**Product:** a three-phase AC servo motor with a holding brake, for feed axes and indexing drives.

**Who and why**
- An operator of production machines replaces worn motors itself and wants one type to stock and repair.
- 3,000 motors a year.

**Performance**
- 4.1 kW: 13.2 N m continuous at 3,000 rpm; 4,000 rpm at most.
- 62 N m peak from standstill, for up to 2 s.
- Holds 18 N m with the power off.
- Shaft load 640 N radial at mid shaft end, 125 N axial; bearings last 15,000 h at 3,000 rpm.
- Rotor balance ISO 21940 G2.5.

**Fits the existing machine**
- Flange with spigot and bolt circle to IEC 60072 FF165: spigot 130 j6, 3.5 mm high; four 11 mm holes on 165 mm, for M10 socket-head screws put in from the motor's side.
- Plain shaft end 24 k6 × 50, M8 centre thread.
- Amplifier: 560 V link, 11 A continuous, 55 A peak; 24 V, 1 A for the brake; reads a Pt1000 and a 5 V sine-cosine absolute encoder.
- Existing cables have M23 plugs, 8-pin power and 12-pin signal. Both must be able to leave forward or both backward.

**Size and mass**
- Body within 160 mm square; at most 410 mm behind the mounting face; nothing over 125 mm above the axis.
- At most 25 kg.

**Environment**
- IP65, coolant spray, air up to 40 °C.
- No cooling air or water at the machine. The mounting plate is steel, at least 500 × 500 × 40 mm.

**Upkeep**
- Encoder and shaft seal can be changed without drawing the rotor.
- Bearings and brake can be changed in the operator's workshop.

**Design reasoning**

**1. What the motor must carry**

Rated power is 13.2 N m × 314 rad/s = 4.1 kW. The bearings see the side load on a lever. With their centres 20 and 312 mm behind the mounting face, 640 N at 25 mm in front gives 640 × 337 / 292 = 739 N at the front and about 100 N at the rear. Peak torque, 62 N m, passes through every fit from magnets to shaft end, and back through stator and housing to the flange.

**2. Long and slim, because of the flange bolts**

Torque follows bore² × length. A 68 mm bore and a 170 mm stack need a shear stress of 13.2 / (π/2 × 0.068² × 0.17) = 10.7 kPa at the rotor's surface, moderate for a closed motor without a fan, and 50 kPa at the peak.

The 160 mm limit invites a fatter, shorter motor. Scaled up to it, the stator grows from 125 to 141 mm and the stack shrinks to 134 mm. With an 8.5 mm wall it then reaches 79 mm from the axis, but the M10 heads begin at 82.5 − 8 = 74.5 mm. So the body is 142 mm square with relieved corners, which clear a 16 mm head by 0.8 mm.

**3. Twelve teeth, ten poles, one coil per tooth**

A distributed winding runs more smoothly, but its phases cross in longer end turns, which heat without making torque. Coils on single teeth need only 15 mm at each end, and a needle can wind them in place. Each has 36 turns of 1.25 mm wire. Two coils in series and two such pairs in parallel make a phase, and a ring-shaped board joins the 24 ends in star.

13.2 N m takes an estimated 9.4 A, or 9.9 A with the drag of iron and seal. Each wire then carries 4.95 A / 1.23 mm² = 4.0 A/mm². At 49 A it is 20 A/mm², which warms the copper by about 6 K in 2 s.

**4. Magnets on the rotor's surface**

Fifty neodymium magnets sit on flats of a laminated core. At 4,000 rpm each 12 g magnet pulls outward with 0.012 × 0.031 × 419² = 65 N, on about 500 mm² of glue. A 0.3 mm glass bandage holds them if the glue fails. Buried magnets would need no bandage, but their iron bridges leak flux. The running gap is (68 − 66.5) / 2 = 0.75 mm.

Aluminium rings close both ends of the core. Balance holes are drilled in their rims.

**5. Heat leaves through a shrunk-in stator**

Copper loss at rated load is about 3 × 9.9² × 0.28 Ω = 82 W, and the drag of iron and seal adds about 13.2 × 0.5 / 9.4 × 314 = 220 W. A fan would carry this off easily, but coolant mist clogs it, and it would stand in the way of the encoder. Instead the stator is shrunk 0.2 mm tight into an aluminium housing, which leads heat to the surface and the flange.

At 120 °C the fit is still 0.2 − 11.5 × 10⁻⁶ × 100 × 125 = 0.06 mm tight. If the stator does not yield, that presses with 70,000 × 0.056 / 125 × 8.5 / 62.5 = 4.3 MPa, which at a friction of 0.1 over 162 mm holds some 1,700 N m; half of it would do. No screw or key is needed. The price is that a burnt winding means a new housing and stator together; the operator has to be asked whether that suits its repairs.

**6. The brake decides which way the rotor goes in**

The bought 22 N m brake is 93 mm across and cannot pass the 68 mm bore. In front of the rotor, its leads would have to cross the windings. It therefore sits between rotor and rear bearing, and the rotor enters from behind with brake and rear shield attached.

The front bearing is pressed on beforehand and must pass the stator, so it is smaller than 68 mm outside. A 30 × 62 × 16 bearing carries more, but a 30 mm shaft has only a third of the bending stiffness of a 40 mm one where the bending moment is greatest. I take 40 × 62 × 12, rated 13.8 kN.

**7. The rear bearing is the fixed one**

The brake's gap is 0.3 mm. With the front bearing fixed, 60 K of warming would open it by 11.5 × 10⁻⁶ × 60 × 248 = 0.17 mm, as the aluminium housing outgrows the steel shaft. So circlips and shims lock the 25 × 52 × 15 rear bearing, and the front one slides against a 120 N wave spring. In return the shaft end draws back about 0.2 mm when warm.

**8. Shaft**

C45 steel, hardened where the seal runs. At the relief beside the 24 mm end the diameter is 23.6 mm: 16 N m of bending gives 12 MPa and 62 N m of torque gives 24 MPa. Even trebled by the notch, they combine to √(36² + 3 × 72²) = 130 MPa, about half of the 250 MPa that C45 endures in alternating bending.

**9. Sealing, and what opens without drawing the rotor**

O-rings lie on all three 126 mm registers and under both connectors, with a 40 × 62 × 7 lip seal at the shaft. The seal is pressed in from the front, outside the bearing. The encoder has a cover of its own with four M4 screws. Under it are also the brake's plug and the earth screw.

**10. Connectors and leads**

Two angled M23 receptacles stand on top, 25 mm either side of the centre line and 44 mm apart lengthwise. Each turns through 270°, so one cable can pass beside the other connector. In a single row they would block each other.

Phases and earth are 2.5 mm² inside. Earth, brake and encoder leads pass through two grommets in the rear shield. A tube on the brake's body keeps leads off the turning armature.

**Making, at 3,000 a year**
- Housing: extruded 6063-T6, sawn, bored and honed. The profile brings the four screw ports with it.
- Shields and cover: die-cast A380 with draft; registers and bearing seats are turned from 0.3 to 1 mm of stock.
- Laminations: stamped M400-50A, 0.5 mm, 340 each for stator and rotor, about a million of each a year.
- Coil formers: moulded PBT-GF30, 72,000 a year.
- Slot liners and wedges: die-cut PET laminate.
- Shaft: turned, milled, hardened, ground. End rings: turned 6061-T6.
- Brake guard: sawn laminate tube.
- Bought: magnets, bearings, seals, brake, encoder, connectors, circlips, shims, screws.

**Assembly**
1. Bond the stator stack; fit liners and formers; wind; add wedges, sensor and board; impregnate.
2. Heat the housing to 160 °C and slide the stator in from the front, down to its step.
3. Wire and fit both connectors while the rear is open.
4. Fit front ring, core, rear ring, magnets and bandage on the shaft, then front bearing and brake hub. Balance, then magnetise.
5. Lock the rear bearing in its shield, add the brake, and press this group onto the shaft. Prove the gap with a feeler, then glue on the guard.
6. Guide the rotor in from behind and fit the front shield, with flange sealant on both end faces of the housing. Then press in the lip seal.
7. Connect earth and brake, fit and align the encoder, close the cover.

For bearings or brake, both shields are unscrewed and the rotor is drawn backward on a guide, with the rear shield on it, because the magnets pull hard across 0.75 mm. A new brake or rear bearing needs the gap's shim gauged again, and a new brake also a new guard. The shields' end faces need fresh sealant, and the encoder, which comes off first, must be aligned with the poles again.

**Check against the brief**

| Target | Verdict |
|---|---|
| 13.2 N m at 3,000 rpm, 40 °C air | To be tested; estimated winding rise 75 K on the stated plate |
| 62 N m for 2 s | To be tested; expected up to about 2,500 rpm only |
| 4,000 rpm | To be tested; a cold motor makes an estimated 383 V of the 396 V available, a thin margin; if it falls short, 35 turns instead of 36 give 372 V at 10.2 A |
| 11 A / 55 A | To be tested; estimates 9.9 A and 49 A. The power contacts are rated 30 A and rely on the 2 s limit, which their maker must confirm |
| Hold 18 N m; 24 V, 1 A | Current met: 18 W / 24 V = 0.75 A. Holding not shown: it is rated 22 N m, but heat weakens its magnet. The maker must state at least 18 N m hot, or a stronger brake is needed. It is for holding; it cannot stop the motor against peak torque |
| 640 N, 125 N, 15,000 h | Not shown yet; the life, 2,700 million turns, allows 13,800 / ∛2,700 = 991 N in front, and load plus rotor weight take 770 N. The rest is for the magnets' side pull, which has to be worked out, as has the grease life. At the rear, about 120 N across the shaft and 245 N along it (125 N plus the spring's 120 N) count as 0.56 × 120 + 2 × 245 = 560 N of 14,000 / ∛2,700 = 1,005 N |
| Balance G2.5 | To be tested on each rotor; 35 g mm allowed |
| Flange and shaft end | Met: spigot 130 × 3.5 mm, four 11 mm holes on 165 mm, shaft 24 × 50 mm with M8; socket-head screws only |
| Amplifier signals | Met: Pt1000, 5 V sine-cosine absolute encoder |
| M23 cables, both directions | Met; turned forward, the signal cable hides part of the rating plate |
| 160 mm square | Met: 142 mm |
| 410 mm behind the face | Met: 364 mm |
| 125 mm above the axis | Met: 111.5 mm |
| 25 kg | Estimated 22 to 24 kg; to be weighed |
| IP65 | To be tested |
| Encoder and seal without drawing the rotor | Met; the encoder's 1:10 taper holds itself and needs a puller, and a new encoder must be aligned with the poles |
| Bearings and brake in the workshop | Bearings: met, with a rotor guide, a press and a depth gauge. Brake: to be tested, since the rotor was balanced with the old hub on it; the unbalance allowed in a spare hub has yet to be set |
| 3,000 a year | Processes chosen for it; not costed |

design.py (build123d, millimetres) builds the pieces and their assembly, and ends with product, the parts list, where each made piece names the folder of its shop programs. Its other words: bodies: what moves as one, the first standing still; joins: how the copies of a body hold; joints: a tree, each at 0 in the pose drawn; holds_by: the pair that keeps a setting, or hand, or load; flexible: thin and springy; cables: drawn only; order: each copy with the way it comes from, and how far; show: about six seconds of the product at work; stands: false if it is held, hung or bolted down; mounted: what a wall, door or bench holds; in_place: wound, tied or threaded where it sits; carries: the load of its use; yearly: how many are made in a year; spec: the ratings, loads, sizes and flows of such a product; drives: what moves each axis; tools: tool points with their payload. Part 1 of 2:

FILE: design.py
import math
from functools import cache

from build123d import *

# Pieces are built along their z, which becomes the motor's +x. Names in _X are places along the motor, from its mounting face.

# Frame
FRAME = 142
AXIS_HEIGHT = FRAME / 2
LAND = 49.5  # half width of each flat side
RELIEF_R = 8  # root of the corner reliefs, which clear M10 bolt heads
EDGE_R = 1.5
SCREW_ACROSS, SCREW_UP = 42.5, 61  # M8 shield screws
SCREW_PLACES = [(i * SCREW_ACROSS, j * SCREW_UP) for i, j in ((1, 1), (-1, 1), (-1, -1), (1, -1))]
M8_CLEAR, M5_CLEAR, M4_CLEAR, M3_CLEAR = 9, 5.5, 4.5, 3.4
TAP_DRILL = {3: 2.5, 4: 3.3, 5: 4.2, 8: 6.8}
PITCH = {3: 0.5, 4: 0.7, 5: 0.8, 8: 1.25}
DRILL_POINT = 140
STOCK = 0.5  # on the machined faces of the die castings
WALL = 3.5  # of the die castings
CORING_WALL, CORING_ACROSS, SCREW_BOSS_D = 2.6, 31.5, 20.5  # pockets in the shields
OUTER_DRAFT, INNER_DRAFT = 1.5, 2.5
CAST_R = 0.8  # root of ribs and bosses
TOOL_R = 0.5  # root of turned shoulders
EDGE_BREAK = 0.4
PUNCH_R = 0.25  # corners of the laminations
SHIM_PLAY = 0.1  # DIN 988

# Registers, each with an O-ring 123 x 2: H7/j6 for the shields, which centre the rotor, and H7/f7 for the cover
REGISTER_D, REGISTER_PLAY, COVER_PLAY, REGISTER_L = 126, 0.02, 0.08, 7
REGISTER_BORE_L = 8
LEAD_IN, LEAD_IN_L = 0.6, 1.2
O_RING_BORE, O_RING_CORD = 123, 2
O_GROOVE_AT, O_GROOVE_W = 2, 2.7

# Front shield: IEC 60072 FF165
FLANGE_T, FLANGE_CORNER_D = 12, 186
SPIGOT_D, SPIGOT_H, SPIGOT_BORE, SPIGOT_CHAMFER = 130, 3.5, 122, 0.7
BOLT_CIRCLE, BOLT_HOLE = 165, 11
COUNTERBORE_D, COUNTERBORE_L = 15.5, 8.4
HUB_D, HUB_X, HUB_LEDGE_D = 72, -2, 75
RIBS, RIB_W, RIB_TOP = 8, 3, 4
POCKET_D, POCKET_L, POCKET_R, RIB_R = 120, 15.5, 3, 1.5
FRONT_HUB_L = 27
GUSSET_L, INNER_HUB_D = 12, 70

# Shaft seal DIN 3760 AS 40 x 62 x 7, and front bearing 61908, which slides in its H7 seat against the wave spring
SEAL_D, SEAL_OD, SEAL_W, SEAL_SUNK = 40, 62, 7, 0.3
SEAL_MARKS, SEAL_MARK_CIRCLE = 12, 53
FRONT_BEARING = (40, 62, 12, 6.7, 14)  # bore, outside, width, ball, balls
BORE_CLIP_T, BORE_CLIP_SLOT, BORE_CLIP_DEEP = 2, 2.15, 1.5  # DIN 472
WAVE_OD, WAVE_ID, WAVE_T, WAVE_H = 61.6, 52.3, 0.7, 2.8  # 5.5 high when free, 120 N
SEAL_X = HUB_X - SEAL_SUNK
FRONT_CLIP_X = SEAL_X - SEAL_W
FRONT_BEARING_X = FRONT_CLIP_X - BORE_CLIP_T - WAVE_H
COLLAR_X = FRONT_BEARING_X - FRONT_BEARING[2]

# Housing
HOUSING_L = 303
HOUSING_END_X = -FLANGE_T - HOUSING_L
EXTRUDED_BORE, REAR_BORE = 122, 123  # the step from the stator's seat to the rear bore is its stop
RUN_OUT_D, RUN_OUT_L = 125.6, 8  # for the hone, in front of that step
M8_THREAD_L = 20
LEAD_HOLE, SLEEVE_D, SLEEVE_T, SLEEVE_OUT = 16, 15.9, 0.9, 1.5  # a sleeve guards the leads from each hole's edge
M3_THREAD_L, M3_DRILL_L = 6.5, 8
PLATE_L, PLATE_W, PLATE_T, PLATE_R = 100, 34, 0.2, 2
PLATE_X, PLATE_Y = -228, -19

# Stator: 12 teeth
TEETH = 12
SHEET, SHEETS = 0.5, 340  # stator and rotor are stacked to length, within one sheet; the bonding varnish is left out
STACK_L = SHEET * SHEETS
STACK_X = -48
STACK_END_X = STACK_X - STACK_L
STATOR_D, STATOR_BORE = 125, 68
SHRINK = 0.2  # the housing goes on at 160 C, and is still 0.06 tight at 120 C
TOOTH_W, TOOTH_TIP, YOKE, SLOT_MOUTH, SLOT_R = 11, 36.5, 55, 3, 0.5
PEG_CIRCLE, PEG_HOLE, PEG_D, PEG_L = 116, 3, 2.8, 4
LINER_T, LINER_OUT = 0.25, 3
WEDGE_W, WEDGE_T, WEDGE_R = 7.5, 0.5, 2
FORMER_WALL, FORMER_GAP, FORMER_DRAFT = 1.8, 0.1, 0.7
SADDLE_H, SADDLE_R = 5.5, 2.5
INNER_CHEEK, OUTER_CHEEK = (12, 11), (25, 15)  # width, height
FOOT_W, FOOT_END = 8, 61
COIL_GAP = 3  # the winding needle's lane, which also parts the phases
TURNS, WIRE_D, COIL_END_AT, COIL_END_SPAN = 36, 1.25, 47.5, 13
BOARD_D, BOARD_BORE, BOARD_T = 121, 71, 1.6
BOARD_X = STACK_END_X - OUTER_CHEEK[1]
COIL_HOLE, PHASE_HOLE, SENSOR_HOLE = 1.5, 2.4, 3.6
PHASE_ANGLES = (30, 60, 90)
SENSOR_ANGLE, SENSOR_W, SENSOR_L, SENSOR_OUT = 45, 3, 22, 10

# Rotor: 10 poles, magnetised north and south in turn once it is wrapped and balanced
POLES, MAGNETS_IN_ROW = 10, 5
CORE_BORE, CORE_FLAT, CORE_NOSE, CORE_SHRINK = 36, 29.5, 1, 0.05  # a sizing mandrel brings the bonded core's punched bore to H6
CORE_HOLE, CORE_HOLE_CIRCLE = 7, 47
MAGNET_W, MAGNET_BEVEL, GLUE_GAP = 16, 2.5, 0.05
MAGNET_PITCH = STACK_L / MAGNETS_IN_ROW
MAGNET_L = 33.7  # within 0.1, so that the longest row fits on the shortest core
ROTOR_D, BANDAGE_T = 66.5, 0.3
MAGNET_D = ROTOR_D - 2 * BANDAGE_T
RING_T, RING_LAP, RING_SHRINK = 12, 3, 0.07  # the bandage laps onto each end ring
FRONT_RING_BORE, REAR_RING_BORE = 37, 35
RING_SEAT_L, CORE_OVERHANG = 14, 1  # the rear ring's seat starts under the core, so that the ring meets a stack of any length
# Balanced in two planes to ISO 21940 G2.5 (35 g mm in all) by drilling the rims of the end rings; these holes offset the brake's keyway, and differ from rotor to rotor
BALANCE_D, BALANCE_AT = 5, 7.5
FRONT_BALANCE, REAR_BALANCE = [(90, 4)], [(angle, 7) for angle in (60, 80, 100, 120)]  # angle, depth

# Rear shield, with the fixed bearing 6205
REAR_L, EAR_T = 18, 8
EAR_POCKET = [(x, y, 4) for x, y in ((34.5, 80), (34.5, 57), (44.5, 49), (80, 49), (80, 80))]
REAR_BEARING, REAR_RACE = (25, 52, 15), 4.3  # bore, outside, width; thickness of its rings
REAR_HUB_D, REAR_HUB_FRONT, REAR_HUB_BACK, REAR_LIP_D = 61, 17, 8, 45
PILOT_D, PILOT_PLAY, PILOT_L = 60, 0.05, 2  # centres the brake
REAR_NOSE = REAR_HUB_FRONT + PILOT_L
REAR_CLIP_EDGE = 6
BORE_SHIM, BEARING_SHIM = (42, 52, 0.5), (25, 35, 0.5)  # chosen to leave the fixed bearing no end play
REAR_ROOM_D = 116
REAR_FLOOR = REGISTER_L - WALL
EAR_CORE_D = 3.8
EAR_CORES = [(i * x, j * y) for x, y in ((44, 50), (35.5, 56.5)) for i in (1, -1) for j in (1, -1)]
BRAKE_X = HOUSING_END_X + REAR_HUB_FRONT
REAR_BEARING_X = HOUSING_END_X + REAR_NOSE - REAR_CLIP_EDGE - BORE_CLIP_T - BORE_SHIM[2]
REAR_BEARING_END_X = REAR_BEARING_X - REAR_BEARING[2]
POST_D, BOSS_D, ARM_BOSS_D = 10, 9, 7
WINDOW_ACROSS, WINDOW_UP, GROMMET_ROOM = 18, 42, 22  # two windows that pass the plugs and the earth terminal
GROMMET_HOLE, GROMMET_BORE, GROMMET_D, GROMMET_T, GROMMET_RIM = 16, 12, 21, 1.5, 2
EARTH_PLACE, EARTH_CORE_D = (44, 13), 5.5  # under the cover
BOSS_CORE_D, ARM_CORE_D, M4_CORE_D = 7.5, 4.2, 3
M4_THREAD_L = 9

# Encoder cover
COVER_D, COVER_L, COVER_R, COVER_END_T, COVER_SEAM, COVER_DRAFT = 133, 31, 5, 3, 0.2, 2.5
COVER_X = HOUSING_END_X - REAR_L - COVER_SEAM
COVER_SEAT = REGISTER_L - COVER_SEAM
COVER_CIRCLE, WELL_D, WELL_WALL, WELL_FLOOR = 102, 9, 2.4, 3
PRY_W, PRY_H, PRY_DEEP = 8, 1.5, 2  # notches for a screwdriver, at top and bottom of the rim
SEAL_WASHER = (4.5, 7, 1)

# Holding brake
BRAKE_D, BRAKE_BORE, BRAKE_BODY_L, BRAKE_GAP, BRAKE_CIRCLE = 93, 48, 30, 0.3, 78
BRAKE_SEAT_D, BRAKE_HUB_D, BRAKE_HUB_L, BRAKE_DISC_T, LEAF_T = 30, 44, 28, 5, 0.7
ARMATURE_D, ARMATURE_T = 86, 6
BRAKE_HUB_X = BRAKE_X + BRAKE_BODY_L + BRAKE_GAP + ARMATURE_T + LEAF_T + BRAKE_DISC_T
# The shim ahead of the hub sets the gap. It is chosen before the bearing is pressed on, from two gauged depths: bearing shoulder to armature, and inner ring to poles
BRAKE_SHIM = (30, 42, 1)  # the one behind the hub takes up the play
BRAKE_SHOULDER_X = BRAKE_HUB_X + BRAKE_SHIM[2]
BRAKE_THREAD_L = 10
BRAKE_SOCKET_PLACE, BRAKE_SOCKET_D, BRAKE_SOCKET_L, BRAKE_SOCKET_HOLE = (0, 38.5), 9, 22, 10.5  # it stands through the rear shield
BRAKE_PLUG_SIZE, BRAKE_PLUG_IN = (6, 4, 13), 5
GUARD_BORE, GUARD_PLAY, GUARD_AT, GUARD_L = 90, 0.2, 12, 33  # a tube on the brake's body keeps the leads off its armature
KEY_W, KEY_H, KEY_L, KEYWAY_DEEP, HUB_KEYWAY_DEEP = 8, 7, 20, 4, 3.3  # DIN 6885
KEY_X = BRAKE_HUB_X - BRAKE_HUB_L / 2
BRAKE_CLIP, BEARING_CLIP = (28.6, 1.5, 1.6), (23.9, 1.2, 1.3)  # DIN 471: groove diameter, ring thickness, groove width

# Encoder, with a 1:10 taper shaft of 9.25
ENCODER_D, ENCODER_L, ENCODER_SHAFT_D = 56, 30, 14
ENCODER_X = HOUSING_END_X - 12
ARM_CIRCLE, ARM_T = 74, 0.5
TAPER_D, TAPER_L, TAPER = 9.25, 12, 1 / 10
ENCODER_SCREW_SEAT, ENCODER_THREAD_L, ENCODER_DRILL_L = 23, 30, 34
SOCKET_AT, SOCKET_H, PLUG_SIZE, PLUG_GRIP = 22, 3, (10, 5, 7), 0.06

# Shaft: end 24 k6 x 50 to IEC 60072, with its shoulder in the mounting face; centre hole DIN 332 M8
SHAFT_D, SHAFT_TIP_X, SHOULDER_X, SHAFT_CHAMFER = 24, 50, 0, 1
CENTRE_MOUTH, CENTRE_THREAD_L, CENTRE_DRILL_L = 10.5, 19, 25
COLLAR_D, FREE_D, BEARING_FIT, HUB_PLAY = 46, 34, 0.01, 0.02
UNDERCUT_L, UNDERCUT_DEEP, UNDERCUT_R = 2.5, 0.2, 0.6  # DIN 509 E
REAR_CENTRE_MOUTH, TAPER_BORE_L = 10.2, 13
SHAFT_END_X = HOUSING_END_X - 9

# Angled M23 receptacles: place along the motor, place across it, heading, length from the column to the end of the cap
POWER = (-251, 25, 0, 42.5)
FEEDBACK = (-295, -25, 180, 40)
BASE_W, BASE_T, BASE_PITCH, NECK_D, NECK_H = 26, 3, 19.8, 23.5, 8.5
COLUMN_D, COLUMN_H, COLUMN_BORE, SWIVEL_H = 24.5, 40.5, 20, 15
BARREL_D, BARREL_H, BARREL_BORE, BARREL_THREAD = 22, 26, 18.5, 23
INSERT_AT, INSERT_L, PIN_L = 14, 12, 9
CAP_L, CAP_D, CAP_RIM_D, CAP_END_T, CAP_GRIP = 23, 25, 27, 1.5, 0.06
SWIVEL_RANGE = [-90, 180]  # each elbow turns end for end on the side away from the other
BASE_RING_BORE, BASE_RING_CORD = 18, 1.5

# Leads
POWER_WIRE, BRAKE_WIRE, SENSOR_WIRE, HARNESS = 2.7, 1.4, 0.9, 3.7  # over the insulation
PHASE_WAYS, SENSOR_WAYS = [(2, 4), (2, 0), (2, -4)], [(5.5, 0), (5.5, 2)]  # ahead of the middle of the hole, and beside it
EARTH_WAY, BRAKE_WAYS = (-3, 3), [(-4, -1), (-4, -3)]
EARTH_PASS, BRAKE_PASSES, HARNESS_PLACE = (21.5, 44), [(19, 45.5), (17, 46.5)], (-21.5, 43.5)  # through the windows: across, and up from the axis
RELIEF_SUNK, RELIEF_L = 2, 8
TERMINAL_T, TERMINAL_BARREL, TERMINAL_L = 0.75, 4, 11
LOCK_WASHER = (4.1, 7.6, 0.9)  # DIN 127 B

HALF_TOOTH = 180 / TEETH
BELOW = (Align.CENTER, Align.CENTER, Align.MAX)
ABOVE = (Align.CENTER, Align.CENTER, Align.MIN)


def tan(angle):
    return math.tan(math.radians(angle))


def turn(point, angle):
    """A corner (x, y, radius) turned about the origin."""
    c, s = math.cos(math.radians(angle)), math.sin(math.radians(angle))
    return (point[0] * c - point[1] * s, point[0] * s + point[1] * c, *point[2:])


def polar(radius, angle):
    return turn((radius, 0), angle)


def mirrored(corners, i, j):
    return [(i * x, j * y, *rest) for x, y, *rest in corners]


def blend(before, corner, after, radius):
    """Start, middle and end of the arc that rounds a corner."""
    a, b = (before - corner).normalized(), (after - corner).normalized()
    half = math.radians(a.get_angle(b)) / 2
    return corner + a * radius / math.tan(half), corner + (a + b).normalized() * radius * (1 / math.sin(half) - 1), corner + b * radius / math.tan(half)


def outline(corners, plane=Plane.XY):
    """A sketch through corners (x, y), or (x, y, radius) where they are rounded."""
    if sum(a[0] * b[1] - a[1] * b[0] for a, b in zip(corners, corners[1:] + corners[:1])) < 0:
        corners = corners[::-1]
    points = [Vector(c[0], c[1]) for c in corners]
    arcs = [blend(points[k - 1], points[k], points[(k + 1) % len(points)], c[2]) if len(c) > 2 else (points[k],) for k, c in enumerate(corners)]
    with BuildSketch(plane) as sketch:
        with BuildLine():
            for last, arc in zip(arcs[-1:] + arcs, arcs):
                if (arc[0] - last[-1]).length > 1e-6:
                    Line(last[-1], arc[0])
                if len(arc) > 1:
                    ThreePointArc(*arc)
        make_face()
    return sketch.sketch


def section(corners):
    """Half of a round piece's section, in (r, z)."""
    return outline(corners, Plane.XZ)


def tapped_hole(size, thread, depth):
    """A blind tapped hole from z = 0 downward."""
    r = TAP_DRILL[size] / 2
    with BuildPart() as hole:
        revolve(section([(0, 0), (size / 2, 0), (size / 2, -thread), (r, -thread), (r, -depth), (0, -depth - r / tan(DRILL_POINT / 2))]), Axis.Z)
    return hole.part


def register(face, way, play=REGISTER_PLAY):
    """(r, z) of a register with its O-ring groove, from the face that it stands on to past its lead-in."""
    r = (REGISTER_D - play) / 2
    steps = [(r, O_GROOVE_AT), (O_RING_BORE / 2, O_GROOVE_AT), (O_RING_BORE / 2, O_GROOVE_AT + O_GROOVE_W), (r, O_GROOVE_AT + O_GROOVE_W),
             (r, REGISTER_L - LEAD_IN_L), (r - 2 * LEAD_IN, REGISTER_L + LEAD_IN_L)]
    return [(r, face, TOOL_R), *[(x, face + way * z) for x, z in steps]]


def frame_corners(inset=0):
    """The square with its four relieved corners, or a line inset from it."""
    side, land = FRAME / 2 - inset, LAND - inset
    quarter = [(side, land, EDGE_R), (land, land, RELIEF_R + inset), (land, side, EDGE_R)]
    return [turn(c, 90 * k) for k in range(4) for c in quarter]


def connector_screws(connector):
    """(x, y) on top of the motor."""
    return [(connector[0] + i * BASE_PITCH / 2, connector[1] + j * BASE_PITCH / 2) for i, j in ((1, 1), (-1, 1), (-1, -1), (1, -1))]


def housing_profile():
    """Equally stiff on all four sides, so that the stator's bore and the registers stay round under the shrink fit."""
    with BuildSketch() as profile:
        add(outline(frame_corners()))
        Circle(EXTRUDED_BORE / 2, mode=Mode.SUBTRACT)
        with Locations(*SCREW_PLACES):
            Circle(TAP_DRILL[8] / 2, mode=Mode.SUBTRACT)
    return profile.sketch


STATOR_SEAT_L = -STACK_END_X - FLANGE_T
HOUSING_MOUTH = [(REGISTER_D / 2 + LEAD_IN, 0), (REGISTER_D / 2, -LEAD_IN_L), (REGISTER_D / 2, -REGISTER_BORE_L), (EXTRUDED_BORE / 2 - 0.5, -REGISTER_BORE_L - 6)]


def make_housing():
    mouth = [(0, 0), *HOUSING_MOUTH, (0, HOUSING_MOUTH[-1][1])]
    with BuildPart() as housing:
        extrude(housing_profile(), amount=-HOUSING_L)
        Cylinder(REAR_BORE / 2, HOUSING_L, align=BELOW, mode=Mode.SUBTRACT)
        Cylinder(STATOR_D / 2, STATOR_SEAT_L, align=BELOW, mode=Mode.SUBTRACT)
        with Locations((0, 0, -STATOR_SEAT_L)):
            Cylinder(RUN_OUT_D / 2, RUN_OUT_L, align=ABOVE, mode=Mode.SUBTRACT)
        revolve(section(mouth), Axis.Z, mode=Mode.SUBTRACT)
        revolve(section([(x, -HOUSING_L - z) for x, z in mouth]), Axis.Z, mode=Mode.SUBTRACT)
        with Locations(*[(x, y, z) for x, y in SCREW_PLACES for z in (0, M8_THREAD_L - HOUSING_L)]):
            Cylinder(4, M8_THREAD_L, align=BELOW, mode=Mode.SUBTRACT)
        for connector in (POWER, FEEDBACK):
            with Locations(Location((connector[1], FRAME / 2, connector[0] + FLANGE_T), (-90, 0, 0))):
                CounterSinkHole(LEAD_HOLE / 2, LEAD_HOLE / 2 + EDGE_BREAK, depth=FRAME / 4, counter_sink_angle=90)
            with Locations(*[Location((y, FRAME / 2, x + FLANGE_T), (-90, 0, 0)) for x, y in connector_screws(connector)]):
                add(tapped_hole(3, M3_THREAD_L, M3_DRILL_L), mode=Mode.SUBTRACT)
    return housing.part


def cored(d, top, bottom):
    """(r, z) of the wall of a core that is d across at top and tapers toward bottom."""
    return [(d / 2, top), (d / 2 - abs(top - bottom) * tan(INNER_DRAFT), bottom)]


def core_pin(d, top, bottom, tip=()):
    """A round core that is d across at top; tip rounds its end."""
    wall = cored(d, top, bottom)
    with BuildPart() as pin:
        revolve(section([(0, top), wall[0], (*wall[1], *tip), (0, bottom)]), Axis.Z)
    return pin.part


def coring(depth, corners=False):
    """Pockets in the face of a shield, from z = 0 downward. They keep inside the housing's outline, which covers them; with corners they run on to the screws' bosses."""
    with BuildPart() as pockets:
        with BuildSketch() as faces:
            if corners:
                add(outline(frame_corners(CORING_WALL)))
                with Locations(*SCREW_PLACES):
                    Circle(SCREW_BOSS_D / 2, mode=Mode.SUBTRACT)
            else:
                Rectangle(FRAME - 2 * CORING_WALL, 2 * (LAND - RIB_W))
                Rectangle(2 * CORING_ACROSS, FRAME - 2 * CORING_WALL)
            Circle(REGISTER_D / 2 + 1.4, mode=Mode.SUBTRACT)
        for face in faces.faces():
            extrude(Face(face.outer_wire().offset_2d(-RIB_R).offset_2d(RIB_R)), amount=depth, dir=(0, 0, -1), taper=INNER_DRAFT)
        fillet(pockets.edges().group_by(Axis.Z)[0], CAST_R)
    return pockets.part


DIAGONALS = (45, 135, 225, 315)
BOLT_PLACES = [polar(BOLT_CIRCLE / 2, a) for a in DIAGONALS]


def front_pocket():
    """One of the pockets between the ribs."""
    lean = (POCKET_L - RIB_TOP + 1) * tan(INNER_DRAFT)
    inner, outer = HUB_LEDGE_D / 2, POCKET_D / 2
    with BuildPart() as pocket:
        revolve(section([(inner, 1 - RIB_TOP), (outer, 1 - RIB_TOP), (outer - lean, -POCKET_L, POCKET_R), (inner + lean, -POCKET_L, POCKET_R)]), Axis.Z, 360 / RIBS)
        for angle, side in ((0, 1), (360 / RIBS, -1)):
            flank = Plane((*turn((0, side * RIB_W / 2), angle), -RIB_TOP), z_dir=(*turn((0, side), angle), tan(INNER_DRAFT)))
            split(bisect_by=flank, keep=Keep.TOP)
        flanks = [f for f in pocket.faces().filter_by(GeomType.PLANE) if abs(f.normal_at().Z) < 0.5]
        fillet([e for f in flanks for e in f.edges() if e.center().Z < -RIB_TOP], RIB_R)
    return pocket.part


@cache
def front_casting():
    """The front shield as it leaves the die, which parts at the back of the flange."""
    back, floor, top = -FLANGE_T - STOCK, -POCKET_L - WALL, SPIGOT_H + STOCK
    spigot, seat, hub = SPIGOT_D / 2 + STOCK, REGISTER_D / 2 + STOCK, HUB_D / 2
    with BuildPart() as casting:
        with BuildSketch(Plane.XY.offset(back)) as flange:
            Rectangle(FRAME, FRAME)
            Circle(FLANGE_CORNER_D / 2, mode=Mode.INTERSECT)
            fillet(flange.vertices(), EDGE_R)
        extrude(amount=FLANGE_T + 2 * STOCK, taper=OUTER_DRAFT)
        revolve(section([(0, top), (spigot, top), (spigot + 0.2, STOCK, TOOL_R), (spigot + 1, STOCK), (spigot + 1, 0), (0, 0)]), Axis.Z)
        revolve(section([(0, back + 1), (seat + 0.8, back + 1), (seat + 0.8, back), (seat + 0.3, back, TOOL_R), (seat, floor), (INNER_HUB_D / 2 + 0.3, floor, RIB_R), (INNER_HUB_D / 2, -FRONT_HUB_L - STOCK), (0, -FRONT_HUB_L - STOCK)]), Axis.Z)
        with BuildPart(mode=Mode.PRIVATE) as gusset:
            with BuildSketch(Plane.XY.offset(floor + 1)):
                with Locations((INNER_HUB_D / 2, 0)):
                    Rectangle(2 * GUSSET_L, RIB_W + 0.4)
            extrude(amount=floor - 0.5 + FRONT_HUB_L, dir=(0, 0, -1), taper=INNER_DRAFT)
            split(bisect_by=Plane((INNER_HUB_D / 2 + GUSSET_L - 1, 0, floor), z_dir=(0.5, 0, -1)), keep=Keep.BOTTOM)
        with PolarLocations(0, RIBS, 180 / RIBS):
            add(gusset.part)
        revolve(section([(0, top), (SPIGOT_BORE / 2, top), (SPIGOT_BORE / 2 - 0.3, -RIB_TOP), (hub + 0.2, -RIB_TOP), (hub, HUB_X + STOCK), (0, HUB_X + STOCK)]), Axis.Z, mode=Mode.SUBTRACT)
        with PolarLocations(0, RIBS):
            add(front_pocket(), mode=Mode.SUBTRACT)
        with Locations(Location((0, 0, back), (180, 0, 0))):
            add(coring(FLANGE_T + STOCK - WALL, corners=True), mode=Mode.SUBTRACT)
        bore = cored(SEAL_OD - 0.6, HUB_X + STOCK, back) + cored(SEAL_OD - 0.6, -FRONT_HUB_L - STOCK, back)[:1]
        revolve(section([(0, HUB_X + STOCK), *bore, (0, -FRONT_HUB_L - STOCK)]), Axis.Z, mode=Mode.SUBTRACT)
        with Locations(*BOLT_PLACES):
            add(core_pin(BOLT_HOLE - 0.5, STOCK, back), mode=Mode.SUBTRACT)
        ledge = STOCK - COUNTERBORE_L
        counterbore = cored(COUNTERBORE_D - 0.5, STOCK, ledge)
        screw_core = revolve(section([(0, STOCK), counterbore[0], (*counterbore[1], TOOL_R), *cored(M8_CLEAR - 0.5, ledge, back), (0, back)]), Axis.Z, mode=Mode.PRIVATE)
        with Locations(*SCREW_PLACES):
            add(screw_core, mode=Mode.SUBTRACT)
    return casting.part


def make_front_shield():
    r, spigot, seat = SEAL_OD / 2, SPIGOT_D / 2, register(-FLANGE_T, -1)
    turned = [(r + 0.3, HUB_X), (HUB_D / 2 + 4, HUB_X), (HUB_D / 2 + 4, SPIGOT_H), (spigot - SPIGOT_CHAMFER, SPIGOT_H), (spigot, SPIGOT_H - SPIGOT_CHAMFER), (spigot, 0, TOOL_R),
              (FRAME, 0), (FRAME, -FLANGE_T), *seat, (seat[-1][0], -FRONT_HUB_L), (r + LEAD_IN, -FRONT_HUB_L), (r, LEAD_IN_L - FRONT_HUB_L),
              (r, FRONT_CLIP_X - BORE_CLIP_SLOT), (r + BORE_CLIP_DEEP, FRONT_CLIP_X - BORE_CLIP_SLOT), (r + BORE_CLIP_DEEP, FRONT_CLIP_X), (r, FRONT_CLIP_X), (r, HUB_X - 0.9)]
    with BuildPart() as shield:
        add(front_casting())
        revolve(section(turned), Axis.Z, mode=Mode.INTERSECT)
        with Locations(*BOLT_PLACES):
            CounterSinkHole(BOLT_HOLE / 2, BOLT_HOLE / 2 + EDGE_BREAK, depth=FLANGE_T, counter_sink_angle=118)
        with Locations(*SCREW_PLACES):
            CounterBoreHole(M8_CLEAR / 2, COUNTERBORE_D / 2, COUNTERBORE_L, depth=FLANGE_T)
            CounterSinkHole(M8_CLEAR / 2, COUNTERBORE_D / 2 + EDGE_BREAK, depth=FLANGE_T, counter_sink_angle=118)
    return shield.part


ARM_ANGLES = (0, 180)
REAR_END = -REAR_L - REGISTER_L
ARM_SEAT = ENCODER_X - HOUSING_END_X
REAR_SEAT_END = REAR_BEARING_END_X - HOUSING_END_X
WINDOW_PLACES = [(side * WINDOW_ACROSS, WINDOW_UP) for side in (1, -1)]
COVER_PLACES, BRAKE_PLACES = ([polar(d / 2, a) for a in DIAGONALS] for d in (COVER_CIRCLE, BRAKE_CIRCLE))
ARM_PLACES = [polar(ARM_CIRCLE / 2, a) for a in ARM_ANGLES]
PAST_POSTS = (BRAKE_CIRCLE + POST_D) / 2 + 3
PILOT_R = (PILOT_D - PILOT_PLAY) / 2
BRAKE_PILOT = [(PILOT_R - EDGE_BREAK, REAR_NOSE), (PILOT_R, REAR_NOSE - EDGE_BREAK), (PILOT_R, REAR_HUB_FRONT, TOOL_R)]


def boss(d, top, foot):
    """A drafted boss, d across at its top."""
    with BuildPart() as cone:
        revolve(section([(0, top), (d / 2, top), (d / 2 + abs(top - foot) * tan(OUTER_DRAFT), foot), (0, foot)]), Axis.Z)
    return cone.part


def ribs(inner, outer, top, foot, angles):
    """Drafted radial ribs between two radii."""
    with BuildPart() as set_of_ribs:
        with BuildSketch(Plane.XY.offset(foot)):
            with PolarLocations((inner + outer) / 2, len(angles), angles[0]):
                Rectangle(outer - inner, RIB_W + abs(top - foot) * tan(OUTER_DRAFT))
        extrude(amount=top - foot, taper=OUTER_DRAFT)
    return set_of_ribs.part


@cache
def rear_casting():
    """The rear shield as it leaves the die, which parts at the face toward the housing."""
    seat, hub, end = REGISTER_D / 2 + STOCK, REAR_HUB_D / 2, REAR_END - STOCK
    face, nose, posts = -REAR_L - STOCK, REAR_NOSE + STOCK, REAR_HUB_FRONT + STOCK
    with BuildPart() as room:
        lean = (REAR_FLOOR - end) * tan(OUTER_DRAFT)
        revolve(section([(0, end), (REAR_ROOM_D / 2 + lean, end), (REAR_ROOM_D / 2, REAR_FLOOR, RIB_R), (hub + 0.5, REAR_FLOOR, RIB_R), (hub, -REAR_HUB_BACK, 1), (0, -REAR_HUB_BACK)]), Axis.Z)
        add(ribs(COVER_CIRCLE / 2, seat, -REAR_L, REAR_FLOOR + 1, DIAGONALS), mode=Mode.SUBTRACT)
        fillet(room.edges(Select.NEW), CAST_R)
        for places, d, top in ((COVER_PLACES, BOSS_D, end - 1), ([EARTH_PLACE], BOSS_D, ARM_SEAT - STOCK), (ARM_PLACES, ARM_BOSS_D, ARM_SEAT - STOCK)):
            with Locations(*places):
                add(boss(d, top, REAR_FLOOR + 1), mode=Mode.SUBTRACT)
            fillet(room.edges(Select.NEW).filter_by_position(Axis.Z, REAR_END, REGISTER_L), CAST_R)
    with BuildPart() as casting:
        extrude(outline(frame_corners(), Plane.XY.offset(STOCK)), amount=face - STOCK, taper=1)
        for i in (1, -1):
            for j in (1, -1):
                with BuildPart(mode=Mode.SUBTRACT) as pocket:
                    extrude(outline(mirrored(EAR_POCKET, i, j), Plane.XY.offset(face)), amount=-face - EAR_T, taper=OUTER_DRAFT)
                    fillet(pocket.edges().group_by(Axis.Z)[-1], CAST_R)
        revolve(section([(0, face + 1), (seat + 1, face + 1), (seat + 1, face), (seat + 0.3, face, TOOL_R), (seat, end), (0, end)]), Axis.Z)
        revolve(section([(0, 0), (seat + 0.8, 0), (seat + 0.8, STOCK), (seat + 0.3, STOCK, TOOL_R), (seat, REGISTER_L), (hub + 0.5, REGISTER_L, RIB_R), (hub, nose), (0, nose)]), Axis.Z)
        add(ribs(hub - 2, BRAKE_CIRCLE / 2, REAR_HUB_FRONT - 3, REGISTER_L - 1, DIAGONALS))
        fillet(casting.edges(Select.NEW), CAST_R)
        with Locations(*BRAKE_PLACES):
            add(boss(POST_D, posts, REGISTER_L - 1))
        fillet(casting.edges(Select.NEW), CAST_R)
        add(room.part, mode=Mode.SUBTRACT)
        with Locations((0, 0, STOCK)):
            add(coring(REAR_L + STOCK - WALL), mode=Mode.SUBTRACT)
        ledge = REAR_SEAT_END + STOCK
        bore = [(REAR_BEARING[1] / 2 - 0.3, nose), (REAR_BEARING[1] / 2 - 0.9, ledge, 0.8), *cored(REAR_LIP_D - 0.8, ledge, -REAR_HUB_BACK)]
        revolve(section([(0, nose), *bore, (0, -REAR_HUB_BACK)]), Axis.Z, mode=Mode.SUBTRACT)
        for places, core in ((SCREW_PLACES, core_pin(M8_CLEAR - 0.5, STOCK, -EAR_T)), (BRAKE_PLACES, core_pin(M5_CLEAR - 0.4, posts, REAR_FLOOR)),
                             (WINDOW_PLACES, core_pin(GROMMET_ROOM, REGISTER_L, REAR_FLOOR + GROMMET_T, [TOOL_R])), (WINDOW_PLACES, core_pin(GROMMET_HOLE + 0.15, REAR_FLOOR + GROMMET_T, REAR_FLOOR)),
                             ([BRAKE_SOCKET_PLACE], core_pin(BRAKE_SOCKET_HOLE, REGISTER_L, REAR_FLOOR)),
                             ([EARTH_PLACE], core_pin(EARTH_CORE_D, REGISTER_L, ARM_SEAT + M4_THREAD_L)), ([EARTH_PLACE], core_pin(M4_CORE_D, ARM_SEAT - STOCK, ARM_SEAT + M4_THREAD_L)),
                             (COVER_PLACES, core_pin(BOSS_CORE_D, REGISTER_L, REAR_END + M4_THREAD_L, [TOOL_R])), (COVER_PLACES, core_pin(M4_CORE_D, end, REAR_END + M4_THREAD_L)),
                             (ARM_PLACES, core_pin(ARM_CORE_D, REGISTER_L, ARM_SEAT + M3_THREAD_L)), (EAR_CORES, core_pin(EAR_CORE_D, STOCK, WALL - EAR_T - 1, [1]))):
            with Locations(*places):
                add(core, mode=Mode.SUBTRACT)
    return casting.part


def make_rear_shield():
    r, front, back = REAR_BEARING[1] / 2, register(0, 1), register(-REAR_L, -1, COVER_PLAY)
    groove = REAR_NOSE - REAR_CLIP_EDGE
    inside = COVER_CIRCLE / 2 - BOSS_D
    turned = [(r + LEAD_IN, REAR_NOSE), *BRAKE_PILOT, (front[-1][0], REAR_HUB_FRONT), *front[::-1], (FRAME, 0), (FRAME, -REAR_L),
              *back[:-1], (back[-2][0] - LEAD_IN, REAR_END), (inside, REAR_END), (inside, ARM_SEAT), (REAR_LIP_D / 2, ARM_SEAT), (REAR_LIP_D / 2, REAR_SEAT_END), (r, REAR_SEAT_END, TOOL_R),
              (r, groove - BORE_CLIP_SLOT), (r + BORE_CLIP_DEEP, groove - BORE_CLIP_SLOT), (r + BORE_CLIP_DEEP, groove), (r, groove), (r, REAR_NOSE - LEAD_IN_L)]
    with BuildPart() as shield:
        add(rear_casting())
        revolve(section(turned), Axis.Z, mode=Mode.INTERSECT)
        with Locations(*SCREW_PLACES):
            Hole(M8_CLEAR / 2, depth=EAR_T + 1)
        with Locations(*[(*place, REAR_HUB_FRONT) for place in BRAKE_PLACES]):
            Hole(M5_CLEAR / 2, depth=REAR_HUB_FRONT - REAR_FLOOR + 1)
        with Locations((*EARTH_PLACE, ARM_SEAT)):
            Cylinder(BOSS_D / 2 + 1, 2 * STOCK, align=BELOW, mode=Mode.SUBTRACT)  # bare seat of the earth terminal
        with Locations((*EARTH_PLACE, ARM_SEAT), *[(*place, REAR_END) for place in COVER_PLACES]):
            Hole(4 / 2, depth=M4_THREAD_L + 1)  # M4, through
        with Locations(*[(*place, ARM_SEAT) for place in ARM_PLACES]):
            Hole(3 / 2, depth=M3_THREAD_L + 1)  # M3, through
    return shield.part


def pry_notches():
    """They lie outside the O-ring's bore."""
    with BuildPart() as notches:
        with BuildSketch(Plane.XY.offset(-PRY_H)):
            with Locations((0, COVER_D / 2), (0, -COVER_D / 2)):
                RectangleRounded(PRY_W, 2 * PRY_DEEP, CAST_R)
        extrude(amount=PRY_H + STOCK, taper=-2 * COVER_DRAFT)
    return notches.part


@cache
def cover_casting():
    """The cover as it leaves the die, which parts at the rim."""
    outer, inner, roof = COVER_D / 2, REGISTER_D / 2 - 0.3, COVER_END_T - COVER_L
    well_floor = -COVER_SEAT - WELL_FLOOR
    with BuildPart() as room:
        revolve(section([(0, STOCK), (inner, STOCK), (inner + roof * tan(COVER_DRAFT), roof, COVER_R - COVER_END_T), (0, roof)]), Axis.Z)
        add(ribs(COVER_CIRCLE / 2, outer, -COVER_SEAT - 2, roof - 1, DIAGONALS), mode=Mode.SUBTRACT)
        fillet(room.edges(Select.NEW), CAST_R)
        with Locations(*COVER_PLACES):
            add(boss(WELL_D + 2 * WELL_WALL, STOCK - COVER_SEAT, roof - 1), mode=Mode.SUBTRACT)
        fillet(room.edges(Select.NEW), CAST_R)
    with BuildPart() as casting:
        revolve(section([(0, STOCK), (outer, STOCK), (outer - COVER_L * tan(COVER_DRAFT), -COVER_L, COVER_R), (0, -COVER_L)]), Axis.Z)
        add(room.part, mode=Mode.SUBTRACT)
        add(pry_notches(), mode=Mode.SUBTRACT)
        mouth = WELL_D / 2 + (COVER_L + well_floor) * tan(INNER_DRAFT)
        well = revolve(section([(0, well_floor), (WELL_D / 2, well_floor, TOOL_R), (mouth, -COVER_L), (0, -COVER_L)]), Axis.Z, mode=Mode.PRIVATE)
        with Locations(*COVER_PLACES):
            add(well, mode=Mode.SUBTRACT)
    return casting.part


def make_encoder_cover():
    r = REGISTER_D / 2
    with BuildPart() as cover:
        add(cover_casting())
        revolve(section([(0, 1), (FRAME, 1), (FRAME, 0), (r + LEAD_IN, 0), (r, -LEAD_IN_L), (r, -COVER_SEAT, TOOL_R), (0, -COVER_SEAT)]), Axis.Z, mode=Mode.SUBTRACT)
        with Locations(*[(*place, -COVER_SEAT) for place in COVER_PLACES]):
            Hole(M4_CLEAR / 2, depth=WELL_FLOOR + 1)
    return cover.part


def shaft_steps():
    """(diameter, front end, rear end, lead-in) of each step, from the tip backward; a low step is all lead-in."""
    ends = [(SHAFT_D + BEARING_FIT, SHOULDER_X, SHAFT_CHAMFER), (SEAL_D + BEARING_FIT, COLLAR_X, SHAFT_CHAMFER), (COLLAR_D, STACK_X + RING_T, 0.5),
            (FRONT_RING_BORE + RING_SHRINK, STACK_X, None), (CORE_BORE + CORE_SHRINK, STACK_END_X + CORE_OVERHANG, None), (REAR_RING_BORE + RING_SHRINK, STACK_END_X - RING_SEAT_L, None),
            (FREE_D, BRAKE_SHOULDER_X, 0.4), (BRAKE_SEAT_D - HUB_PLAY, REAR_BEARING_X, 0.5), (REAR_BEARING[0] + BEARING_FIT, SHAFT_END_X, 0.8)]
    starts = [SHAFT_TIP_X] + [end for _, end, _ in ends]
    return [(d, start, end, lead or (d - ends[k + 1][0]) / 2) for k, ((d, end, lead), start) in enumerate(zip(ends, starts))]


BRAKE_CLIP_X = BRAKE_HUB_X - BRAKE_HUB_L - BRAKE_SHIM[2] - BRAKE_CLIP[1]
BEARING_CLIP_X = REAR_BEARING_END_X - BEARING_SHIM[2] - BEARING_CLIP[1]
SHAFT_GROOVES = [(BEARING_CLIP_X, BEARING_CLIP), (BRAKE_CLIP_X, BRAKE_CLIP)]  # each ring bears on its groove's rear wall
KEYWAY_FLOOR = BRAKE_SEAT_D / 2 - KEYWAY_DEEP
UNDERCUT_STEPS = [shaft_steps()[k][0] for k in (0, 1, 3, 7, 8)]


def undercut(r, shoulder, way):
    """(r, z) of the relief in front of a ground shoulder; way points away from the shoulder."""
    return [(r, shoulder + way * UNDERCUT_L), (r - UNDERCUT_DEEP, shoulder + way * (UNDERCUT_L - UNDERCUT_DEEP / tan(15))), (r - UNDERCUT_DEEP, shoulder, UNDERCUT_R)]


def shaft_profile():
    """(r, z) from the tip backward. Each step is chamfered on the side that parts come on from."""
    corners = []
    for d, start, end, lead in shaft_steps():
        r, relieved = d / 2, d in UNDERCUT_STEPS
        corners += [(r - lead, start), (r, start - lead)] if start >= COLLAR_X else undercut(r, start, -1)[::-1] if relieved else [(r, start)]
        corners += [(r, end + lead), (r - lead, end)] if end < COLLAR_X else undercut(r, end, 1)
    return corners


def make_shaft():
    with BuildPart() as shaft:
        revolve(section([(0, SHAFT_TIP_X), *shaft_profile(), (0, SHAFT_END_X)]), Axis.Z)
        for x, (d, _, width) in SHAFT_GROOVES:
            revolve(section([(d / 2, x), (COLLAR_D, x), (COLLAR_D, x + width), (d / 2, x + width)]), Axis.Z, mode=Mode.SUBTRACT)
        with Locations((0, 0, SHAFT_TIP_X)):
            add(tapped_hole(8, CENTRE_THREAD_L, CENTRE_DRILL_L), mode=Mode.SUBTRACT)
            Cone(0, CENTRE_MOUTH / 2, CENTRE_MOUTH / 2 / tan(30), align=BELOW, mode=Mode.SUBTRACT)
        with Locations(Location((0, 0, SHAFT_END_X), (180, 0, 0))):
            add(tapped_hole(5, ENCODER_THREAD_L, ENCODER_DRILL_L), mode=Mode.SUBTRACT)
            Cone((TAPER_D - TAPER_BORE_L * TAPER) / 2, TAPER_D / 2, TAPER_BORE_L, align=BELOW, mode=Mode.SUBTRACT)
            Cone(0, REAR_CENTRE_MOUTH / 2, REAR_CENTRE_MOUTH / 2 / tan(30), align=BELOW, mode=Mode.SUBTRACT)
        with BuildSketch(Plane((0, KEYWAY_FLOOR, KEY_X), x_dir=(0, 0, 1), z_dir=(0, 1, 0))):
            SlotOverall(KEY_L, KEY_W)
        extrude(amount=KEY_H, mode=Mode.SUBTRACT)
    return shaft.part


def end_ring_profile(bore):
    """(r, z), with the face toward the core on z = 0."""
    r, rim = bore / 2, MAGNET_D / 2
    return [(r + 0.5, 0), (rim, 0), (rim, RING_T - EDGE_BREAK), (rim - EDGE_BREAK, RING_T), (r + 0.5, RING_T), (r, RING_T - 0.5), (r, 0.5)]


def balanced_ring(bore, balance):
    with BuildPart() as ring:
        revolve(section(end_ring_profile(bore)), Axis.Z)
        for angle, depth in balance:
            with Locations(Plane((*polar(MAGNET_D / 2, angle), BALANCE_AT), z_dir=(*polar(1, angle), 0))):
                Hole(BALANCE_D / 2, depth=depth)
    return ring.part


def make_front_end_ring():
    return balanced_ring(FRONT_RING_BORE, FRONT_BALANCE)


def make_rear_end_ring():
    return balanced_ring(REAR_RING_BORE, REAR_BALANCE)


SLOT_TOP, SLOT_FLOOR = (turn((u, TOOTH_W / 2), -HALF_TOOTH)[0] for u in (TOOTH_TIP, YOKE))


def on_flank(x, inset=0):
    """The point of a slot's wall at x along the slot, or inset from the wall."""
    return x, (TOOTH_W / 2 + inset) / math.cos(math.radians(HALF_TOOTH)) - x * tan(HALF_TOOTH)


def slot_corners():
    """A stator slot about +x, from inside the bore round its walls and back."""
    side = [(STATOR_BORE / 2 - 2, -SLOT_MOUTH / 2), (SLOT_TOP, -SLOT_MOUTH / 2, PUNCH_R), (*on_flank(SLOT_TOP), SLOT_R), (*on_flank(SLOT_FLOOR), SLOT_R)]
    return side + mirrored(side, 1, -1)[::-1]


def make_stator_lamination():
    with BuildPart() as lamination:
        with BuildSketch():
            Circle((STATOR_D + SHRINK) / 2)
            Circle(STATOR_BORE / 2, mode=Mode.SUBTRACT)
            with PolarLocations(0, TEETH, HALF_TOOTH):
                add(outline(slot_corners()), mode=Mode.SUBTRACT)
            with PolarLocations(PEG_CIRCLE / 2, TEETH):
                Circle(PEG_HOLE / 2, mode=Mode.SUBTRACT)  # for the stacking pins and the formers' pegs
        extrude(amount=SHEET)
    return lamination.part


def core_corners():
    """The rotor's outline: a flat for each magnet, between noses that locate it."""
    half = MAGNET_W / 2 + GLUE_GAP
    pole = [(CORE_FLAT + CORE_NOSE, -half, PUNCH_R), (CORE_FLAT, -half, PUNCH_R), (CORE_FLAT, half, PUNCH_R), (CORE_FLAT + CORE_NOSE, half, PUNCH_R)]
    return [turn(c, k * 360 / POLES) for k in range(POLES) for c in pole]


def make_rotor_lamination():
    with BuildPart() as lamination:
        with BuildSketch():
            add(outline(core_corners()))
            Circle(CORE_BORE / 2, mode=Mode.SUBTRACT)
            with PolarLocations(CORE_HOLE_CIRCLE / 2, POLES):
                Circle(CORE_HOLE / 2, mode=Mode.SUBTRACT)
        extrude(amount=SHEET)
    return lamination.part


def liner_face(inset):
    """The liner's way round a slot, inset from the iron. Its lips lie under the tooth tips, right up to the slot's mouth."""
    side = [(SLOT_TOP + inset, -SLOT_MOUTH / 2), (*on_flank(SLOT_TOP + inset, inset), SLOT_R - inset), (*on_flank(SLOT_FLOOR - inset, inset), SLOT_R - inset)]
    return side + mirrored(side, 1, -1)[::-1]


def make_slot_liner():
    with BuildPart() as liner:
        extrude(outline(liner_face(0) + liner_face(LINER_T)[::-1]), amount=STACK_L + 2 * LINER_OUT)
    return liner.part


def make_slot_wedge():
    """It shuts the slot's mouth and laps both lips of the liner, which gives 3 mm of creepage from wire to iron."""
    with BuildPart() as wedge:
        with BuildSketch():
            RectangleRounded(STACK_L + 2 * LINER_OUT, WEDGE_W, WEDGE_R)
        extrude(amount=WEDGE_T)
    return wedge.part


def make_coil_former():
    inner, outer = TOOTH_TIP - FORMER_GAP, YOKE + FORMER_GAP
    with BuildPart() as former:
        with BuildSketch():
            with Locations(((inner + outer) / 2, 0)):
                Rectangle(outer - inner + FORMER_WALL, TOOTH_W)
        extrude(amount=SADDLE_H, taper=FORMER_DRAFT)
        fillet(former.edges().group_by(Axis.Z)[-1].filter_by(Axis.X), SADDLE_R)
        for x, (width, height) in ((inner - FORMER_WALL / 2, INNER_CHEEK), (outer + FORMER_WALL / 2, OUTER_CHEEK)):
            with BuildSketch():
                with Locations((x, 0)):
                    RectangleRounded(FORMER_WALL, width, 0.6)
            extrude(amount=height, taper=FORMER_DRAFT)
        with BuildSketch():
            with Locations(((outer + FOOT_END) / 2, 0)):
                RectangleRounded(FOOT_END - outer, FOOT_W, 1)
        extrude(amount=FORMER_WALL, taper=FORMER_DRAFT)
        with BuildSketch():
            with Locations(((inner + outer) / 2, 0)):
                RectangleRounded(outer - inner - 1, TOOTH_W - 2 * FORMER_WALL - 0.4, 1)
        extrude(amount=SADDLE_H - FORMER_WALL, taper=INNER_DRAFT, mode=Mode.SUBTRACT)
        with Locations((PEG_CIRCLE / 2, 0)):
            Cone(PEG_D / 2 - 0.2, PEG_D / 2, PEG_L, align=BELOW)
    return former.part


COIL_ENDS = [(COIL_END_AT, side * COIL_END_SPAN / 2) for side in (-1, 1)]
PAD_RADIUS = math.hypot(*COIL_ENDS[0])


def make_coil():
    """z = 0 is the middle of the stack. The two coils of a pair are wound in opposite senses."""
    window_w, window_l = TOOTH_W + 2 * LINER_T, STACK_L + 2 * SADDLE_H
    with BuildPart() as coil:
        for u in (STATOR_BORE / 2, YOKE):
            thick = u * tan(HALF_TOOTH) - COIL_GAP / 2 / math.cos(math.radians(HALF_TOOTH)) - window_w / 2
            with BuildSketch(Plane.YZ.offset(u)):
                RectangleRounded(window_w + 2 * thick, window_l + 2 * thick, SADDLE_R + thick)
        loft(ruled=True)
        ends = (SLOT_TOP + LINER_T + WEDGE_T, SLOT_FLOOR - LINER_T)
        side = [turn(c, HALF_TOOTH) for c in (on_flank(ends[0], LINER_T), (ends[0], 0), (ends[1], 0), (*on_flank(ends[1], LINER_T), SLOT_R), on_flank(ends[1] - 1, LINER_T))]
        extrude(outline(side + mirrored(side, 1, -1)[::-1]), amount=STACK_L, both=True, mode=Mode.INTERSECT)
        with BuildSketch(Plane.YZ):
            RectangleRounded(window_w, window_l, SADDLE_R)
        extrude(amount=YOKE, mode=Mode.SUBTRACT)
        with Locations(*[(x, y, -window_l / 2 - 1) for x, y in COIL_ENDS]):
            Cylinder(WIRE_D / 2, OUTER_CHEEK[1] + BOARD_T - SADDLE_H, align=BELOW)
    return coil.part


def make_connection_board():
    with BuildPart() as board:
        with BuildSketch():
            Circle(BOARD_D / 2)
            Circle(BOARD_BORE / 2, mode=Mode.SUBTRACT)
            with Locations(*[turn(end, k * 360 / TEETH) for k in range(TEETH) for end in COIL_ENDS]):
                Circle(COIL_HOLE / 2, mode=Mode.SUBTRACT)
            with Locations(*[polar(PAD_RADIUS, a) for a in PHASE_ANGLES]):
                Circle(PHASE_HOLE / 2, mode=Mode.SUBTRACT)
            with Locations(polar(PAD_RADIUS, SENSOR_ANGLE)):
                Circle(SENSOR_HOLE / 2, mode=Mode.SUBTRACT)
        extrude(amount=BOARD_T)
    return board.part


def make_rating_plate():
    with BuildPart() as plate:
        with BuildSketch():
            RectangleRounded(PLATE_L, PLATE_W, PLATE_R)
        extrude(amount=PLATE_T)
    return plate.part


def make_magnet():
    """Its edges are bevelled against cogging."""
    back, top, half = CORE_FLAT + GLUE_GAP, MAGNET_D / 2, MAGNET_W / 2
    side = [(back, half - 0.3), (back + 0.3, half), (back + 1.6, half), (top + 1, half - 2 * MAGNET_BEVEL)]
    with BuildPart() as magnet:
        with BuildSketch():
            add(outline(side + mirrored(side, 1, -1)[::-1]))
            Circle(top, mode=Mode.INTERSECT)
        extrude(amount=MAGNET_L)
    return magnet.part


def make_ring(bore, d, length):
    with BuildPart() as ring:
        Cylinder(d / 2, length, align=ABOVE)
        Cylinder(bore / 2, length, align=ABOVE, mode=Mode.SUBTRACT)
    return ring.part


def make_shim(bore, d, thick):
    return make_ring(bore + SHIM_PLAY, d - SHIM_PLAY, thick)


def make_temperature_sensor():
    with BuildPart() as sensor:
        Box(SENSOR_W, COIL_GAP, SENSOR_L, align=ABOVE)
    return sensor.part


def make_front_inner_ring():
    bore, d, width, ball, _ = FRONT_BEARING
    land = (bore + d) / 4 - 0.3 * ball
    with BuildPart() as ring:
        revolve(section([(bore / 2, 0, 0.6), (land, 0), (land, width), (bore / 2, width, 0.6)]), Axis.Z)
        with Locations((0, 0, width / 2)):
            Torus((bore + d) / 4, ball / 2 + 0.02, mode=Mode.SUBTRACT)
    return ring.part

def make_front_outer_ring():
    """With its balls and its two seals."""
    bore, d, width, ball, balls = FRONT_BEARING
    pitch = (bore + d) / 4
    land, lip = pitch + 0.3 * ball, pitch - 0.3 * ball + 0.1
    side = [(land, 1), (lip, 1), (lip, 0.4), (land, 0.4), (land, 0), (d / 2, 0, 0.6)]
    with BuildPart() as ring:
        revolve(section(side + [(r, width - z, *rest) for r, z, *rest in side[::-1]]), Axis.Z)
        with Locations((0, 0, width / 2)):
            with PolarLocations(pitch, balls, 180 / balls):
                Sphere(ball / 2)
    return ring.part


def make_rear_outer_ring():
    """With the sealed room of its balls."""
    bore, d, width = REAR_BEARING
    side = [(bore / 2 + REAR_RACE + 0.07, 0.3), (d / 2 - REAR_RACE, 0.3), (d / 2 - REAR_RACE, 0), (d / 2, 0, 0.6)]
    with BuildPart() as ring:
        revolve(section(side + [(r, width - z, *rest) for r, z, *rest in side[::-1]]), Axis.Z)
    return ring.part


def make_rear_inner_ring():
    bore, _, width = REAR_BEARING
    with BuildPart() as ring:
        revolve(section([(bore / 2, 0, 0.6), (bore / 2 + REAR_RACE, 0), (bore / 2 + REAR_RACE, width), (bore / 2, width, 0.6)]), Axis.Z)
    return ring.part


def make_shaft_seal():
    """The air side lies on z = 0."""
    r, h, w = SEAL_D / 2, (SEAL_OD - SEAL_D) / 2, SEAL_W
    ring = [(0.93, 0), (1, 0.1), (1, 0.9), (0.93, 1), (0.76, 1), (0.72, 0.95), (0.72, 0.28)]
    lip = [(0.3, 0.28), (0.25, 0.42), (0.3, 0.56), (0.3, 0.76), (0.36, 0.8), (0.36, 0.88), (0.3, 0.95), (0.23, 0.95), (0, 0.72), (0.205, 0.28), (0.2, 0.2), (0, 0.14), (0, 0.08), (0.22, 0.06), (0.26, 0)]
    with BuildPart() as seal:
        revolve(section([(r + a * h, b * w) for a, b in ring] + [(r + a * w, b * w) for a, b in lip]), Axis.Z)
        with Locations((0, 0, 0.66 * w)):
            Torus(r + 0.34 * w, 0.07 * w)  # the garter spring
        with BuildSketch():
            with PolarLocations(SEAL_MARK_CIRCLE / 2, SEAL_MARKS):
                SlotOverall(4, 1.2)
        extrude(amount=0.5, mode=Mode.SUBTRACT)
    return seal.part


def make_bore_circlip(bore, lug, wide, gap):
    outer, hole = bore / 2 + BORE_CLIP_DEEP, 2.5
    reach, across = outer - lug + hole, gap / 2 + hole
    angle = math.asin(across / reach)
    with BuildPart() as ring:
        with BuildSketch():
            Circle(outer + wide)
            with Locations((0, -0.2 * wide)):
                Circle(outer - 0.8 * wide, mode=Mode.SUBTRACT)
            with Locations(Rot(Z=math.degrees(angle)) * Pos(-gap / 4, -outer)):
                Rectangle(2 * hole + gap / 2, 2 * lug)
            mirror(about=Plane.YZ)
            Circle(outer, mode=Mode.INTERSECT)
            Rectangle(gap, 2 * outer, align=(Align.CENTER, Align.MAX), mode=Mode.SUBTRACT)
            with Locations(*[(side * across, -reach * math.cos(angle)) for side in (-1, 1)]):
                Circle(hole / 2, mode=Mode.SUBTRACT)
        extrude(amount=BORE_CLIP_T)
    return ring.part


def make_shaft_circlip(size, lug, wide, gap, hole=2):
    inner, ear = size[0] / 2, 2 * hole
    across = (gap + ear) / 2
    with BuildPart() as ring:
        with BuildSketch():
            with Locations((0, 0.2 * wide)):
                Circle(inner + 0.8 * wide)
            with Locations((-across, -0.6 * inner), (across, -0.6 * inner)):
                Rectangle(ear, inner + lug, align=(Align.CENTER, Align.MAX))
            Circle(inner + lug, mode=Mode.INTERSECT)
            Circle(inner, mode=Mode.SUBTRACT)
            Rectangle(gap, inner + 2 * lug, align=(Align.CENTER, Align.MAX), mode=Mode.SUBTRACT)
            with Locations(*[(side * across, -math.sqrt((inner + lug - hole) ** 2 - across**2)) for side in (-1, 1)]):
                Circle(hole / 2, mode=Mode.SUBTRACT)
        extrude(amount=size[1])
    return ring.part


def make_wave_spring():
    wave = (WAVE_H - WAVE_T) / 2
    rims = [Edge.make_spline([(*polar(d / 2, a), wave + wave * math.cos(math.radians(3 * a))) for a in range(0, 360, 10)], periodic=True) for d in (WAVE_ID, WAVE_OD)]
    with BuildPart() as spring:
        extrude(Face.make_surface_from_curves(*rims), amount=WAVE_T, dir=(0, 0, 1))
    return spring.part


def make_o_ring(bore, cord):
    with BuildPart() as ring:
        Torus((bore + cord) / 2, cord / 2)
    return ring.part


def make_key():
    with BuildPart() as key:
        with BuildSketch():
            SlotOverall(KEY_L, KEY_W)
        extrude(amount=KEY_H)
        chamfer(key.edges().group_by(Axis.Z)[0] + key.edges().group_by(Axis.Z)[-1], 0.3)
    return key.part


def plug_section(size, grip=0):
    """Across a plug, with its key."""
    with BuildSketch() as face:
        Rectangle(size[0] + grip, size[1])
        with Locations((size[0] / 5, size[1] / 2)):
            Rectangle(1.5, 1)
    return face.sketch


def make_plug(size):
    with BuildPart() as plug:
        extrude(plug_section(size, PLUG_GRIP), amount=size[2])
    return plug.part


def make_brake_body():
    """Magnet, coil, poles and keyed socket; z = 0 is its mounting face."""
    r, seat, pole, bore = BRAKE_D / 2, (GUARD_BORE - GUARD_PLAY) / 2, ARMATURE_D / 2 - 5, BRAKE_BORE / 2
    top, recess = BRAKE_BODY_L, PILOT_L + 0.5
    with BuildPart() as body:
        revolve(section([(bore, recess), (PILOT_D / 2, recess), (PILOT_D / 2, LEAD_IN), (PILOT_D / 2 + LEAD_IN, 0), (r - 1, 0), (r, 1), (r, GUARD_AT), (seat, GUARD_AT),
                         (seat, top - LEAD_IN), (seat - LEAD_IN, top), (pole, top), (pole, top - 1), (bore + 8, top - 1), (bore + 8, top), (bore, top)]), Axis.Z)
        with Locations(*[Location((*place, 0), (180, 0, 0)) for place in BRAKE_PLACES]):
            add(tapped_hole(5, BRAKE_THREAD_L, BRAKE_THREAD_L + 2), mode=Mode.SUBTRACT)
        with Locations(BRAKE_SOCKET_PLACE):
            Cylinder(BRAKE_SOCKET_D / 2, BRAKE_SOCKET_L, align=BELOW)
        extrude(Location((*BRAKE_SOCKET_PLACE, BRAKE_PLUG_IN - BRAKE_SOCKET_L), (180, 0, 0)) * plug_section(BRAKE_PLUG_SIZE), amount=BRAKE_PLUG_IN, mode=Mode.SUBTRACT)
    return body.part


def make_brake_guard():
    return make_ring(GUARD_BORE, BRAKE_D, GUARD_L)
